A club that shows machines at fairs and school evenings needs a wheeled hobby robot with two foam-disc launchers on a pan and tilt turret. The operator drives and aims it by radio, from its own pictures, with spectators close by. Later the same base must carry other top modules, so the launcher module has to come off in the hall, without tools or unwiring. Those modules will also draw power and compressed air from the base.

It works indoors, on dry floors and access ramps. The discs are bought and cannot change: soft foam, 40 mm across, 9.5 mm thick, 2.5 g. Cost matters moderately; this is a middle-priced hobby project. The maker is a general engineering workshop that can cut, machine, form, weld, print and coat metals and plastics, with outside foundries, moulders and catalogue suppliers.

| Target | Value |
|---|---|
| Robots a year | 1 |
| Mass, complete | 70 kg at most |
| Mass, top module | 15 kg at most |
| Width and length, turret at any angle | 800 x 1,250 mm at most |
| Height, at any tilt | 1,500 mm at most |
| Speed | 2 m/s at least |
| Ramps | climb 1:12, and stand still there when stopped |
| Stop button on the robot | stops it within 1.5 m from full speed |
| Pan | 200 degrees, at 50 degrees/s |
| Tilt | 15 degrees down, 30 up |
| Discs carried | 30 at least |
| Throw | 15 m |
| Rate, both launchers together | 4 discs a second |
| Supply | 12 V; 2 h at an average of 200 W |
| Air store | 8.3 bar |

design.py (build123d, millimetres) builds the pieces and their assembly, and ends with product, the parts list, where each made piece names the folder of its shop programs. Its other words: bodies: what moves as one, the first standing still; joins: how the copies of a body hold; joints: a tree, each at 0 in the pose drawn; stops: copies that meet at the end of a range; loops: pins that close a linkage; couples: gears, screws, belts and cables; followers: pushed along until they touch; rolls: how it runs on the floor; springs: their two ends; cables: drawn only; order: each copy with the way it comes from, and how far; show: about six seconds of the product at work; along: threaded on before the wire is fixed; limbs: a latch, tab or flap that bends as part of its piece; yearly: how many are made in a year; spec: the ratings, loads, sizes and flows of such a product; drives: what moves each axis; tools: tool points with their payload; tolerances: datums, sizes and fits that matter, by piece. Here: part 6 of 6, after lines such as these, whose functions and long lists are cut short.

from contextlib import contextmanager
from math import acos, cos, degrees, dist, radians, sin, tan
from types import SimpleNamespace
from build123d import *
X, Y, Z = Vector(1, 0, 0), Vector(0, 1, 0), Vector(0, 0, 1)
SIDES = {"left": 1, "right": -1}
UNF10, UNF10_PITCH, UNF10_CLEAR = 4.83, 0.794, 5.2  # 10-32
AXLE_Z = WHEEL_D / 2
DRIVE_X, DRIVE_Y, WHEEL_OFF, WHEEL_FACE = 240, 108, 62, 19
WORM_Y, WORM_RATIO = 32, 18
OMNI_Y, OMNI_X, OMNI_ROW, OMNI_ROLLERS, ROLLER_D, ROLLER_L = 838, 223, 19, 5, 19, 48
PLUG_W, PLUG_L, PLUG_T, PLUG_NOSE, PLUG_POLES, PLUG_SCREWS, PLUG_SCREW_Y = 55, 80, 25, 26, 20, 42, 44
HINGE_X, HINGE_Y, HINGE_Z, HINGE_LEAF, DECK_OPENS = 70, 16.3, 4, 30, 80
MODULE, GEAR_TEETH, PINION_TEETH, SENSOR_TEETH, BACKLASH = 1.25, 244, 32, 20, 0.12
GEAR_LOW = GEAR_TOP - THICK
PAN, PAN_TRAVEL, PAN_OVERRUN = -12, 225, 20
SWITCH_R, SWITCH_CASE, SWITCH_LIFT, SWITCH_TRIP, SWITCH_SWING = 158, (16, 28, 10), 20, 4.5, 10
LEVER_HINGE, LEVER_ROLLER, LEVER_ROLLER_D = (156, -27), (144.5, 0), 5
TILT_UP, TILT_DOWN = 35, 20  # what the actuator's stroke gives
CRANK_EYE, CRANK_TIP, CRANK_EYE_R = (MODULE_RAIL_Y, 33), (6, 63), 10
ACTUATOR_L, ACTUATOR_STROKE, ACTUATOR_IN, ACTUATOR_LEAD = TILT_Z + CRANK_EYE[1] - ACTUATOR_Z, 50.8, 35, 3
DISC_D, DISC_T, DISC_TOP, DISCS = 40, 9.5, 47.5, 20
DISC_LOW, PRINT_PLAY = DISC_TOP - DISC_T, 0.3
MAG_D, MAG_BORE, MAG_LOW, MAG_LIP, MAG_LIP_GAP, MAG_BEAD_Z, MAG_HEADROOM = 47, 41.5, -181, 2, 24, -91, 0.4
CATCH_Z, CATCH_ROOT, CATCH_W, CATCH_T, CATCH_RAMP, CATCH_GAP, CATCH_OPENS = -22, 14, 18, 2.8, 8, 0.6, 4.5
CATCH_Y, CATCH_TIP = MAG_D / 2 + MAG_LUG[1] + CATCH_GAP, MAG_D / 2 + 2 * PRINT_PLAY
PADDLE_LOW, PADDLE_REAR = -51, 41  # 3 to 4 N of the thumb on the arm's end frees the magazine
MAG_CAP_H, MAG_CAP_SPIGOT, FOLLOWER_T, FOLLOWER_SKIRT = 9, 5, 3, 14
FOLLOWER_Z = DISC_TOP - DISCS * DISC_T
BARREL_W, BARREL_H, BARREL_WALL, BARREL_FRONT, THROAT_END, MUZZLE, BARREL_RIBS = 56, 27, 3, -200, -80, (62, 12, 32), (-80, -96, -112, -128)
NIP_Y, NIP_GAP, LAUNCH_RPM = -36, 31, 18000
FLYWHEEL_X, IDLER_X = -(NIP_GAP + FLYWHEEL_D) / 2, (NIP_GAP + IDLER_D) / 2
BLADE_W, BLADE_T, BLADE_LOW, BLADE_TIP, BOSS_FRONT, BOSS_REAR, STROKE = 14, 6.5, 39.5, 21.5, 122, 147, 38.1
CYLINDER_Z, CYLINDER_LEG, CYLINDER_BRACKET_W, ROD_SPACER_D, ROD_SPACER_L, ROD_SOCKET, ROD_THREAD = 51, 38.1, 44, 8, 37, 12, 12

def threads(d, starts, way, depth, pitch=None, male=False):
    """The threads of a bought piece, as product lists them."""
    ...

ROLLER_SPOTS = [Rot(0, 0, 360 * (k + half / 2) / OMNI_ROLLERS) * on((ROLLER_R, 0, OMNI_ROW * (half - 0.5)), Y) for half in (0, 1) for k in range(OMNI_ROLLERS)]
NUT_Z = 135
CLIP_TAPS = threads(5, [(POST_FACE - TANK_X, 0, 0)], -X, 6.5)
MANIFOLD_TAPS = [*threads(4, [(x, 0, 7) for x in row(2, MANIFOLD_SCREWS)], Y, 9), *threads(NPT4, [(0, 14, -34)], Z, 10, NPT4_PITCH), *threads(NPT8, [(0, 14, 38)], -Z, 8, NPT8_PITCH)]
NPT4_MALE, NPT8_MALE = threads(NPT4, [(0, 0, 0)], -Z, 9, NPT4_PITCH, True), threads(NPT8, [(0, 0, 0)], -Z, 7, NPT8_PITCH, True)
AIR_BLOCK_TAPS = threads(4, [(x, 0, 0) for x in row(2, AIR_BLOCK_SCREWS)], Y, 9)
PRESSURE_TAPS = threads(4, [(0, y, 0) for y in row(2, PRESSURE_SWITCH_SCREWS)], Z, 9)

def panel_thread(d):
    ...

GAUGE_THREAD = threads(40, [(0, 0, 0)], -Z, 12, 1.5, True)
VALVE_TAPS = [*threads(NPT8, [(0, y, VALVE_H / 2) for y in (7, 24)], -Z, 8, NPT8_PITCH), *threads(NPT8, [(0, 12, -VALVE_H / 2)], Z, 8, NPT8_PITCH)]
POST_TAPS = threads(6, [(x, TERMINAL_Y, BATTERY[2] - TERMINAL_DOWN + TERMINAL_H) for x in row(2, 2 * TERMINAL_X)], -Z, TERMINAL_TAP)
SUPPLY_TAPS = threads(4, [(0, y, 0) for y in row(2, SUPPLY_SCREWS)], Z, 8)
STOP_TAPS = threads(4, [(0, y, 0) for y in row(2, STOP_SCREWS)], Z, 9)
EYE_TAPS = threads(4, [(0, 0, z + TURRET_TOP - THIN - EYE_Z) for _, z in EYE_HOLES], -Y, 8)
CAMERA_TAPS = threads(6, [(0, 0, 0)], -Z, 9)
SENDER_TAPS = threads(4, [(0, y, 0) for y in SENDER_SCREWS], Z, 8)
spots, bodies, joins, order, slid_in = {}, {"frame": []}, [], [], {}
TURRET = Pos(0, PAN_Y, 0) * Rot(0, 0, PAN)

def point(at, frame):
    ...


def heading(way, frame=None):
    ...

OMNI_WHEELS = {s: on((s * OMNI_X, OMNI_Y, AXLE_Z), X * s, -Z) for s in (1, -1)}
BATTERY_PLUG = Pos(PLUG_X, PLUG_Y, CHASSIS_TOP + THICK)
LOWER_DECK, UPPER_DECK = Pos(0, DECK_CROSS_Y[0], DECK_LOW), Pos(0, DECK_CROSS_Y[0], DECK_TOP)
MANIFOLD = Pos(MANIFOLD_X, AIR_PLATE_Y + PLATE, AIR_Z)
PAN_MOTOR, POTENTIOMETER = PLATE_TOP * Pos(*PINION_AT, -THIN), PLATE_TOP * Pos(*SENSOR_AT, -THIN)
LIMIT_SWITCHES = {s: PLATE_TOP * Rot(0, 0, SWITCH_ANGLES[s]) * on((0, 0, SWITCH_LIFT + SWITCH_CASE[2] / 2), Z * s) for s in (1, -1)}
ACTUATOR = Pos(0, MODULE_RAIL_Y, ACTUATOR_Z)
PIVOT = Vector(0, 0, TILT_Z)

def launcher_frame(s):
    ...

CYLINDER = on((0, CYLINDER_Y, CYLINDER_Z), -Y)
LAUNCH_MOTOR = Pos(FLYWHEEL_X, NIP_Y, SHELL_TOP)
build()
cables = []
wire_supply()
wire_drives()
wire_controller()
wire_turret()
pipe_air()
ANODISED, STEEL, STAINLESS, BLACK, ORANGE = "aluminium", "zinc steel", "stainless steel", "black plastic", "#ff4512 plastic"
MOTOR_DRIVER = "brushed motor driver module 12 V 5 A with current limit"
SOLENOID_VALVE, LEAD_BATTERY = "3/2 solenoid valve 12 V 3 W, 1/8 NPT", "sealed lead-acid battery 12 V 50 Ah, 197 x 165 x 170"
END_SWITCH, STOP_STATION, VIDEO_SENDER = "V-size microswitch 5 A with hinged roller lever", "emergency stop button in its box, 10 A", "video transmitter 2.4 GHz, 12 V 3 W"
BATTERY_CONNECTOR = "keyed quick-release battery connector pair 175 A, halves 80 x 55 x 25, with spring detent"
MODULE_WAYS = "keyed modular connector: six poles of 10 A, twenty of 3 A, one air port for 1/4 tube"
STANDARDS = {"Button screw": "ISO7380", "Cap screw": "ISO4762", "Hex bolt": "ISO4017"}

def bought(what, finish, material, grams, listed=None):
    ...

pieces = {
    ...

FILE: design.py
    "Air tank": bought("polypropylene air tank 0.45 l, 8.6 bar, with push-in ports", BLACK, "PP", 290),
    "Tank clip": bought("tank clip 54 mm with a captive steel nut M5", BLACK, "PP", 16, CLIP_TAPS),
    "Manifold": bought("air manifold 1/4 NPT, 10 bar", "aluminium", "aluminium", 140, MANIFOLD_TAPS),
    "Quick coupler": bought("quick coupler 1/4 NPT with hose end, 10 bar", STEEL, "steel", 150, NPT4_MALE),
    "Relief valve": bought("relief valve 8.6 bar, 1/8 NPT", "brass", "brass", 22, NPT8_MALE),
    "Silencer": bought("sintered silencer 1/8 NPT", "brass", "brass", 12, NPT8_MALE),
    "Straight fitting": bought("push-in fitting 1/4 tube, 1/8 NPT", BLACK, "brass", 9, NPT8_MALE),
    "Elbow fitting": bought("push-in elbow 1/4 tube, 1/8 NPT", BLACK, "brass", 12, NPT8_MALE),
    "Tube tee": bought("push-in tee 1/4 tube", BLACK, "PBT", 9),
    "Air block": bought("push-in manifold, five ports for 1/4 tube, 10 bar", BLACK, "PBT", 40, AIR_BLOCK_TAPS),
    "Vent valve": bought("manual vent valve 1/4 tube, 10 bar", "aluminium", "aluminium", 90),
    "Vent lever": bought("manual vent valve 1/4 tube, 10 bar", "red plastic", "ABS", 8),
    "Pressure switch": bought("digital pressure switch 12 V, 6.5 to 8.3 bar", BLACK, "ABS", 110, PRESSURE_TAPS),
    "Regulator": bought("air regulator 0 to 4.1 bar, inlet 10 bar", BLACK, "zinc", 130, panel_thread(20)),
    "Pressure gauge": bought("panel pressure gauge 40 mm, 11 bar", STEEL, "steel", 60, GAUGE_THREAD),
    "Compressor switch": bought("toggle switch 3 A", STEEL, "steel", 5, panel_thread(6)),
    "Air valve": bought(SOLENOID_VALVE, "aluminium", "aluminium", 95, VALVE_TAPS),
    "Valve coil": bought(SOLENOID_VALVE, BLACK, "PA6", 55),
    "Valve plug": bought(SOLENOID_VALVE, "#d8d4d0 plastic", "PA6", 15),
    "Battery": bought(LEAD_BATTERY, BLACK, "ABS", 14550),
    "Battery lid": bought(LEAD_BATTERY, "#f0501e plastic", "ABS", 450, POST_TAPS),
    "Terminal fuse": bought("battery terminal fuse 150 A 58 V, breaking 10 kA, with an 8.4 hole", BLACK, "PA6", 30),
    "Battery socket": bought(BATTERY_CONNECTOR, "grey plastic", "PC", 140),
    "Battery plug": bought(BATTERY_CONNECTOR, "grey plastic", "PC", 140),
    "Distribution panel": bought("power distribution panel, 16 branches with fuses and thermal breakers of 3 to 40 A", "dark grey plastic", "ABS", 720),
    "Main breaker": bought("circuit breaker and main switch 120 A", BLACK, "PA6", 130),
    "Main contactor": bought("contactor 12 V 200 A", BLACK, "PA6", 220),
    "Compressor relay": bought("relay 12 V 30 A", BLACK, "PA6", 35),
    "Brake relay": bought("changeover relay 12 V 80 A, with coil diode", BLACK, "PA6", 45),
    "Brake resistor": bought("aluminium-housed wirewound resistor 0.47 ohm 25 W", "#c8a040 paint", "aluminium", 14),
    "Controller": bought("Wi-Fi robot controller 12 V 2 W", "white plastic", "ABS", 70),
    "Audio amplifier": bought("audio amplifier 12 V 2 x 5 W", BLACK, "ABS", 50),
    "Speed controller": bought("brushed motor speed controller 12 V 80 A with fan and ramp", "#8a8f8a plastic", "ABS", 110),
    "Turret controller": bought("brushed motor speed controller 12 V 15 A with ramp, adjustable current limit, stall cut-off and braking limit inputs", BLACK, "aluminium", 90),
    "Module connector": bought("power connector block, six poles of 30 A", "red plastic", "PC", 35),
    "Module socket": bought(f"socket of a {MODULE_WAYS}", BLACK, "PA6", 60),
    "Module plug": bought(f"latching plug with cord grip of a {MODULE_WAYS}", BLACK, "PA6", 65),
    "Terminal strip": bought("terminal strip, sixteen ways of 10 A", BLACK, "PA6", 20),
    "Video adaptor": bought("BNC to phono adaptor", "chrome", "brass", 10),
    "Video plug": bought("phono plug", "#e8c020 plastic", "PVC", 6),
    "Video selector": bought("four-channel video selector 12 V", BLACK, "ABS", 40),
    "Accelerometer": bought("three-axis accelerometer, tilt angle sensor 3.3 V", BLACK, "ABS", 6),
    "Servo supply": bought("DC converter 12 V to 6 V 15 A", BLACK, "aluminium", 300, SUPPLY_TAPS),
    "Panel meter": bought("digital meter for volts or amperes, 12 V", BLACK, "ABS", 40),
    "Stop box": bought(STOP_STATION, "#f2d338 plastic", "ABS", 110, STOP_TAPS),
    "Stop collar": bought(STOP_STATION, "chrome", "zinc", 25),
    "Stop button": bought(STOP_STATION, "red plastic", "ABS", 20),
    "Tower camera": bought("robot camera 3.3 V", "white plastic", "ABS", 40, EYE_TAPS),
    "Tower camera lens": bought("robot camera 3.3 V", BLACK, "glass", 1),
    "Aiming camera": bought("video camera 12 V 1 W with auto-iris lens", "#70747a paint", "aluminium", 80, CAMERA_TAPS),
    "Camera lens": bought("video camera 12 V 1 W with auto-iris lens", BLACK, "ABS", 55),
    "Range sensor": bought("optical range sensor 5 V", BLACK, "ABS", 22),
    "Range sensor lens": bought("optical range sensor 5 V", "clear", "glass", 0.6),
    "Transmitter": bought(VIDEO_SENDER, "#c4c4c0 plastic", "ABS", 140, SENDER_TAPS),
    "Transmitter face": bought(VIDEO_SENDER, BLACK, "ABS", 10),
    "Antenna": bought(VIDEO_SENDER, BLACK, "ABS", 10),
    "Launch motor driver": bought(MOTOR_DRIVER, "#2f7d5a plastic", "FR4", 15),
    "Driver plug": bought(MOTOR_DRIVER, "white plastic", "PA6", 1),
    "Speaker": bought("loudspeaker 78 mm, 8 ohm 5 W", "#4a5054 paint", "steel", 190),
    "Feed spring": bought("compression spring 35 x 1, 14 coils, free length 263", STAINLESS, "stainless steel", 11),
    "Foam disc": bought("foam disc 40 x 9.5", "#7cc242 rubber", "foam", 2.5),
    "Lock nut M4": {"bought": "ISO10511 M4"},
    "Lock nut M5": {"bought": "ISO7040 M5"},
    "Lock nut M6": {"bought": "ISO7040 M6"},
    "Lock nut M10": {"bought": "ISO7040 M10"},
    "Tapping screw 13": {"bought": "TAPPING 4.2x13"},
    "Tapping screw 16": {"bought": "TAPPING 4.2x16"},
    "Battery rod": {"bought": "ROD M6x196"},
    "Washer M6": {"bought": "ISO7089 M6"},
    "Washer M10": {"bought": "ISO7089 M10"},
    "Axle screw, thread lock": {"bought": "ISO7380 M5x12"},
    "Gearbox bolt, thread lock": {"bought": "ISO4762 M5x12"},
    "Turntable screw, thread lock": {"bought": "ISO7380 M5x10"},
    "Buffer screw, thread lock": {"bought": "ISO7380 M8x10"},
    "Dog screw, thread lock": {"bought": "ISO7380 M8x16"},
    "Launch motor screw, thread lock": {"bought": "ISO4762 M2x5"},
    "Pinion set screw, thread lock": {"bought": "ISO4026 M4x6"},
    "Sensor set screw, thread lock": {"bought": "ISO4026 M3x5"},
    "Idler pin": {"bought": "ISO2338 3x28"},
    **{name: {"bought": f"{STANDARDS[kind]} {size}", "finish": STAINLESS} for name in spots for kind, _, size in [name.rpartition(" ")] if kind in STANDARDS},
}
pieces["Rod spacer"]["threads"] = threads(UNF10, [(0, 0, ROD_SPACER_L)], -Z, ROD_THREAD + 2)


def joint(name, kind, parent, child, at, axis, frame=Location(), **words):
    return {"name": name, "type": kind, "on": parent, "moves": child, "at": point(at, frame), "axis": heading(axis, frame), **words}


def both(moves):
    return {f"{side} {name}": to for side in SIDES for name, to in moves.items()}


SHOT = DISC_D - 2 * BARREL_FRONT  # through the barrel, and as far again in free flight
PAN_RANGE = [s * (PAN_TRAVEL / 2 + PAN_OVERRUN) - PAN for s in (-1, 1)]
joints = [
    joint("deck", "hinge", "frame", "deck", (0, HINGE_Y, HINGE_Z), X, UPPER_DECK, range=[0, DECK_OPENS], holds_by=["Hinge base-1", "Hinge leaf-1"]),
    joint("battery plug", "slide", "frame", "battery plug", (0, 0, PLUG_T / 2), -Y, BATTERY_PLUG, range=[0, PLUG_NOSE - 2], comes_out=True, holds_by=["Battery socket-1", "Battery plug-1"]),
    joint("pan", "hinge", "frame", "turret", (0, 0, GEAR_LOW - 6), Z, TURRET, range=PAN_RANGE),
    joint("pan pinion", "hinge", "frame", "pan pinion", (0, 0, 0), Z, PAN_MOTOR),
    joint("pan sensor", "hinge", "frame", "pan sensor", (0, 0, 0), Z, POTENTIOMETER),
    joint("tilt", "hinge", "turret", "head", PIVOT, -X, TURRET, range=[-TILT_DOWN, TILT_UP], holds_by=["Actuator case-1", "Actuator rod-1"]),
    joint("actuator swing", "hinge", "turret", "actuator", ACTUATOR.position, X, TURRET),
    joint("actuator stroke", "slide", "actuator", "actuator rod", ACTUATOR.position + Z * NUT_Z, Z, TURRET, range=[-ACTUATOR_IN, ACTUATOR_STROKE - ACTUATOR_IN]),
    joint("lead screw", "hinge", "actuator", "lead screw", ACTUATOR.position + Z * 30, Z, TURRET),
]
couples = [
    {"follows": "pan pinion", "drive": "pan", "ratio": -GEAR_TEETH / PINION_TEETH, "between": ["Pan pinion-1", "Turret gear-1"]},
    {"follows": "pan sensor", "drive": "pan", "ratio": -GEAR_TEETH / SENSOR_TEETH, "between": ["Sensor gear-1", "Turret gear-1"]},
    {"follows": "lead screw", "drive": "actuator stroke", "ratio": -360 / ACTUATOR_LEAD, "between": ["Lead screw-1", "Actuator rod-1"], "unit": True},
]
drives = [
    {"joint": "pan", "by": ["Pan motor-1", "Pan motor shaft-1"], "rated": 10, "peak": 10, "speed": 59},  # the peaks are those of the current limits
    {"joint": "tilt", "by": ["Actuator case-1", "Actuator rod-1"], "rated": 19, "peak": 24, "speed": 14},  # on the crank's shortest arm, 38.6
]
stops = [{"joint": "pan", "at": end, "between": ["Pan dog-1", f"Pan buffer-{n}"]} for n, end in enumerate(PAN_RANGE, 1)]
stops.append({"joint": "battery plug", "at": 0, "between": ["Battery plug-1", "Battery socket-1"]})
followers, limbs, springs, tools, wheels = [], [], [], [], []

for n, (side, s) in enumerate(SIDES.items(), 1):
    launcher = TURRET * launcher_frame(s)
    joints += [
        joint(f"{side} drive", "hinge", "frame", f"{side} wheels", (s * DRIVE_X, DRIVE_Y, AXLE_Z), X),
        joint(f"{side} armature", "hinge", "frame", f"{side} armature", (s * DRIVE_X, DRIVE_Y + WORM_Y, AXLE_Z), Z),
        joint(f"{side} omni", "hinge", "frame", f"{side} omni", (s * OMNI_X, OMNI_Y, AXLE_Z), X),
        joint(f"{side} launch wheel", "hinge", "head", f"{side} launch wheel", LAUNCH_MOTOR.position, -Z, launcher),
        joint(f"{side} idler", "hinge", "head", f"{side} idler", (IDLER_X, NIP_Y, DISC_LOW), Z, launcher),
        joint(f"{side} pusher", "slide", "head", f"{side} pusher", CYLINDER.position, -Y, launcher, range=[0, STROKE]),
        joint(f"{side} magazine", "slide", "head", f"{side} magazine", (0, 0, 0), -Z, launcher, range=[-MAG_HEADROOM, DISC_TOP - PADDLE_LOW + 10], comes_out=True,
              after={f"{side} catch": CATCH_OPENS}, holds_by=[f"Magazine-{n}", f"{side} catch"]),
        joint(f"{side} shot", "slide", f"{side} magazine", f"{side} shot", (0, 0, DISC_LOW + DISC_T / 2), -Y, launcher, range=[0, SHOT], comes_out=True),
        joint(f"{side} stack", "slide", f"{side} magazine", f"{side} stack", (0, 0, FOLLOWER_Z), Z, launcher, range=[0, DISC_T], after={f"{side} shot": SHOT}),
        joint(f"{side} limit lever", "hinge", "frame", f"{side} limit lever", LEVER_HINGE, -Z * s, LIMIT_SWITCHES[s], range=[0, SWITCH_SWING]),
        *(joint(f"{side} roller {k}", "hinge", f"{side} omni", f"{side} roller {k}", spot.position, spot.z_axis.direction)
          for k, spot in enumerate((OMNI_WHEELS[s] * spot for spot in ROLLER_SPOTS), 1)),
    ]
    limbs.append({"name": f"{side} catch", "of": f"Launcher shell-{n}", "at": point((0, CATCH_Y + CATCH_T / 2, CATCH_ROOT), launcher), "axis": heading(X, launcher), "range": [0, CATCH_OPENS],
                  "box": [[-CATCH_W / 2 - CATCH_GAP / 2, CATCH_TIP - 0.1, PADDLE_LOW - 1], [CATCH_W / 2 + CATCH_GAP / 2, PADDLE_REAR + 1, CATCH_ROOT - CATCH_GAP]]})
    springs.append({"copy": f"Feed spring-{n}", "from": [f"{side} magazine", point((0, 0, MAG_LOW), launcher)], "to": [f"{side} stack", point((0, 0, FOLLOWER_Z - FOLLOWER_T), launcher)]})
    top_disc, next_disc = (f"Foam disc-{DISCS * (n - 1) + k}" for k in (1, 2))
    couples.append({"follows": f"{side} armature", "drive": f"{side} drive", "ratio": WORM_RATIO, "between": [f"Armature-{n}", f"Drive shaft-{n}"], "unit": True})
    followers += [
        {"joint": f"{side} shot", "between": [top_disc, f"Push rod-{n}"], "pushed": True},
        {"joint": f"{side} stack", "between": [next_disc, top_disc, f"Push rod-{n}"], "toward": 1},
        {"joint": f"{side} limit lever", "between": [f"Limit switch lever-{n}", "Limit cam-1"], "toward": -1},
    ]
    drives += [
        {"joint": f"{side} drive", "by": [f"Drive motor can-{n}", f"Armature-{n}"], "rated": 6, "peak": 20, "speed": 285 * 6},
        {"joint": f"{side} launch wheel", "by": [f"Launch motor-{n}", f"Launch motor rotor-{n}"], "rated": 0.005, "peak": 0.02, "speed": LAUNCH_RPM * 6},
        {"joint": f"{side} pusher", "by": [f"Air cylinder-{n}", f"Piston rod-{n}"], "rated": 20, "peak": 40, "speed": 250},
    ]
    stops += [{"joint": f"{side} pusher", "at": end, "between": [f"Piston rod-{n}", f"Air cylinder-{n}"]} for end in (0, STROKE)]
    stops += [{"joint": f"{side} magazine", "at": -MAG_HEADROOM, "between": [f"Magazine-{n}", f"Barrel-{n}"]},
              {"joint": f"{side} stack", "at": DISC_T, "between": [next_disc, f"Magazine-{n}"]}]
    tools.append({"on": f"Barrel-{n}", "at": point((0, BARREL_FRONT, DISC_LOW + DISC_T / 2), launcher), "payload_kg": 0.05})
    wheels += [[f"{side} drive", f"Wheel tread-{2 * n - 1}", f"Wheel tread-{2 * n}"], [f"{side} omni", *(f"Omni roller-{2 * OMNI_ROLLERS * (n - 1) + k + 1}" for k in range(2 * OMNI_ROLLERS))]]

product = {
    "name": "Wheeled hobby robot with a twin foam-disc turret",
    "yearly": 1,
    "pieces": pieces,
    "bodies": bodies,
    "joins": joins,
    "joints": joints,
    "stops": stops,
    "loops": [{"between": ["actuator rod", "head"], "at": point(PIVOT + Vector(0, *CRANK_EYE), TURRET), "axis": heading(X, TURRET)}],
    "limbs": limbs,
    "springs": springs,
    "couples": couples,
    "followers": followers,
    "rolls": {"along": [0, -1, 0], "wheels": wheels},
    "drives": drives,
    "tools": tools,
    "cables": cables,
    "order": order,
    "tolerances": {"together": [["Crank hub", "Tilt shaft"], ["End hub", "Tilt shaft"]]},
    "show": [
        {"move": {"roll": 300}, "seconds": 1.2},
        {"move": {"pan": 70, "tilt": -12}, "seconds": 1.3},
        {"move": {"pan": -60, "tilt": 25}, "seconds": 2.2},
        {"move": {"pan": -20, "tilt": 15, **both({"launch wheel": 720})}, "seconds": 0.8},
        {"move": both({"launch wheel": 1440, "pusher": STROKE}), "seconds": 0.3, "steady": True},
        {"move": both({"launch wheel": 2160, "idler": 720, "shot": SHOT / 2}), "seconds": 0.3, "steady": True},
        {"move": both({"launch wheel": 2880, "idler": 1080, "shot": SHOT, "pusher": 0}), "seconds": 0.3, "steady": True},
    ],
    "spec": {
        "grams": 64500, "volts": 12,
        "watts": 200, "run_hours": 2,  # estimated: driving, with the compressor running half the time
        "flows": [{"of": "air", "bar": 8.3, "in": point((0, 14, -158), MANIFOLD), "out": point((0, 37, 22), MANIFOLD), "bore": 3.5}],
    },
}
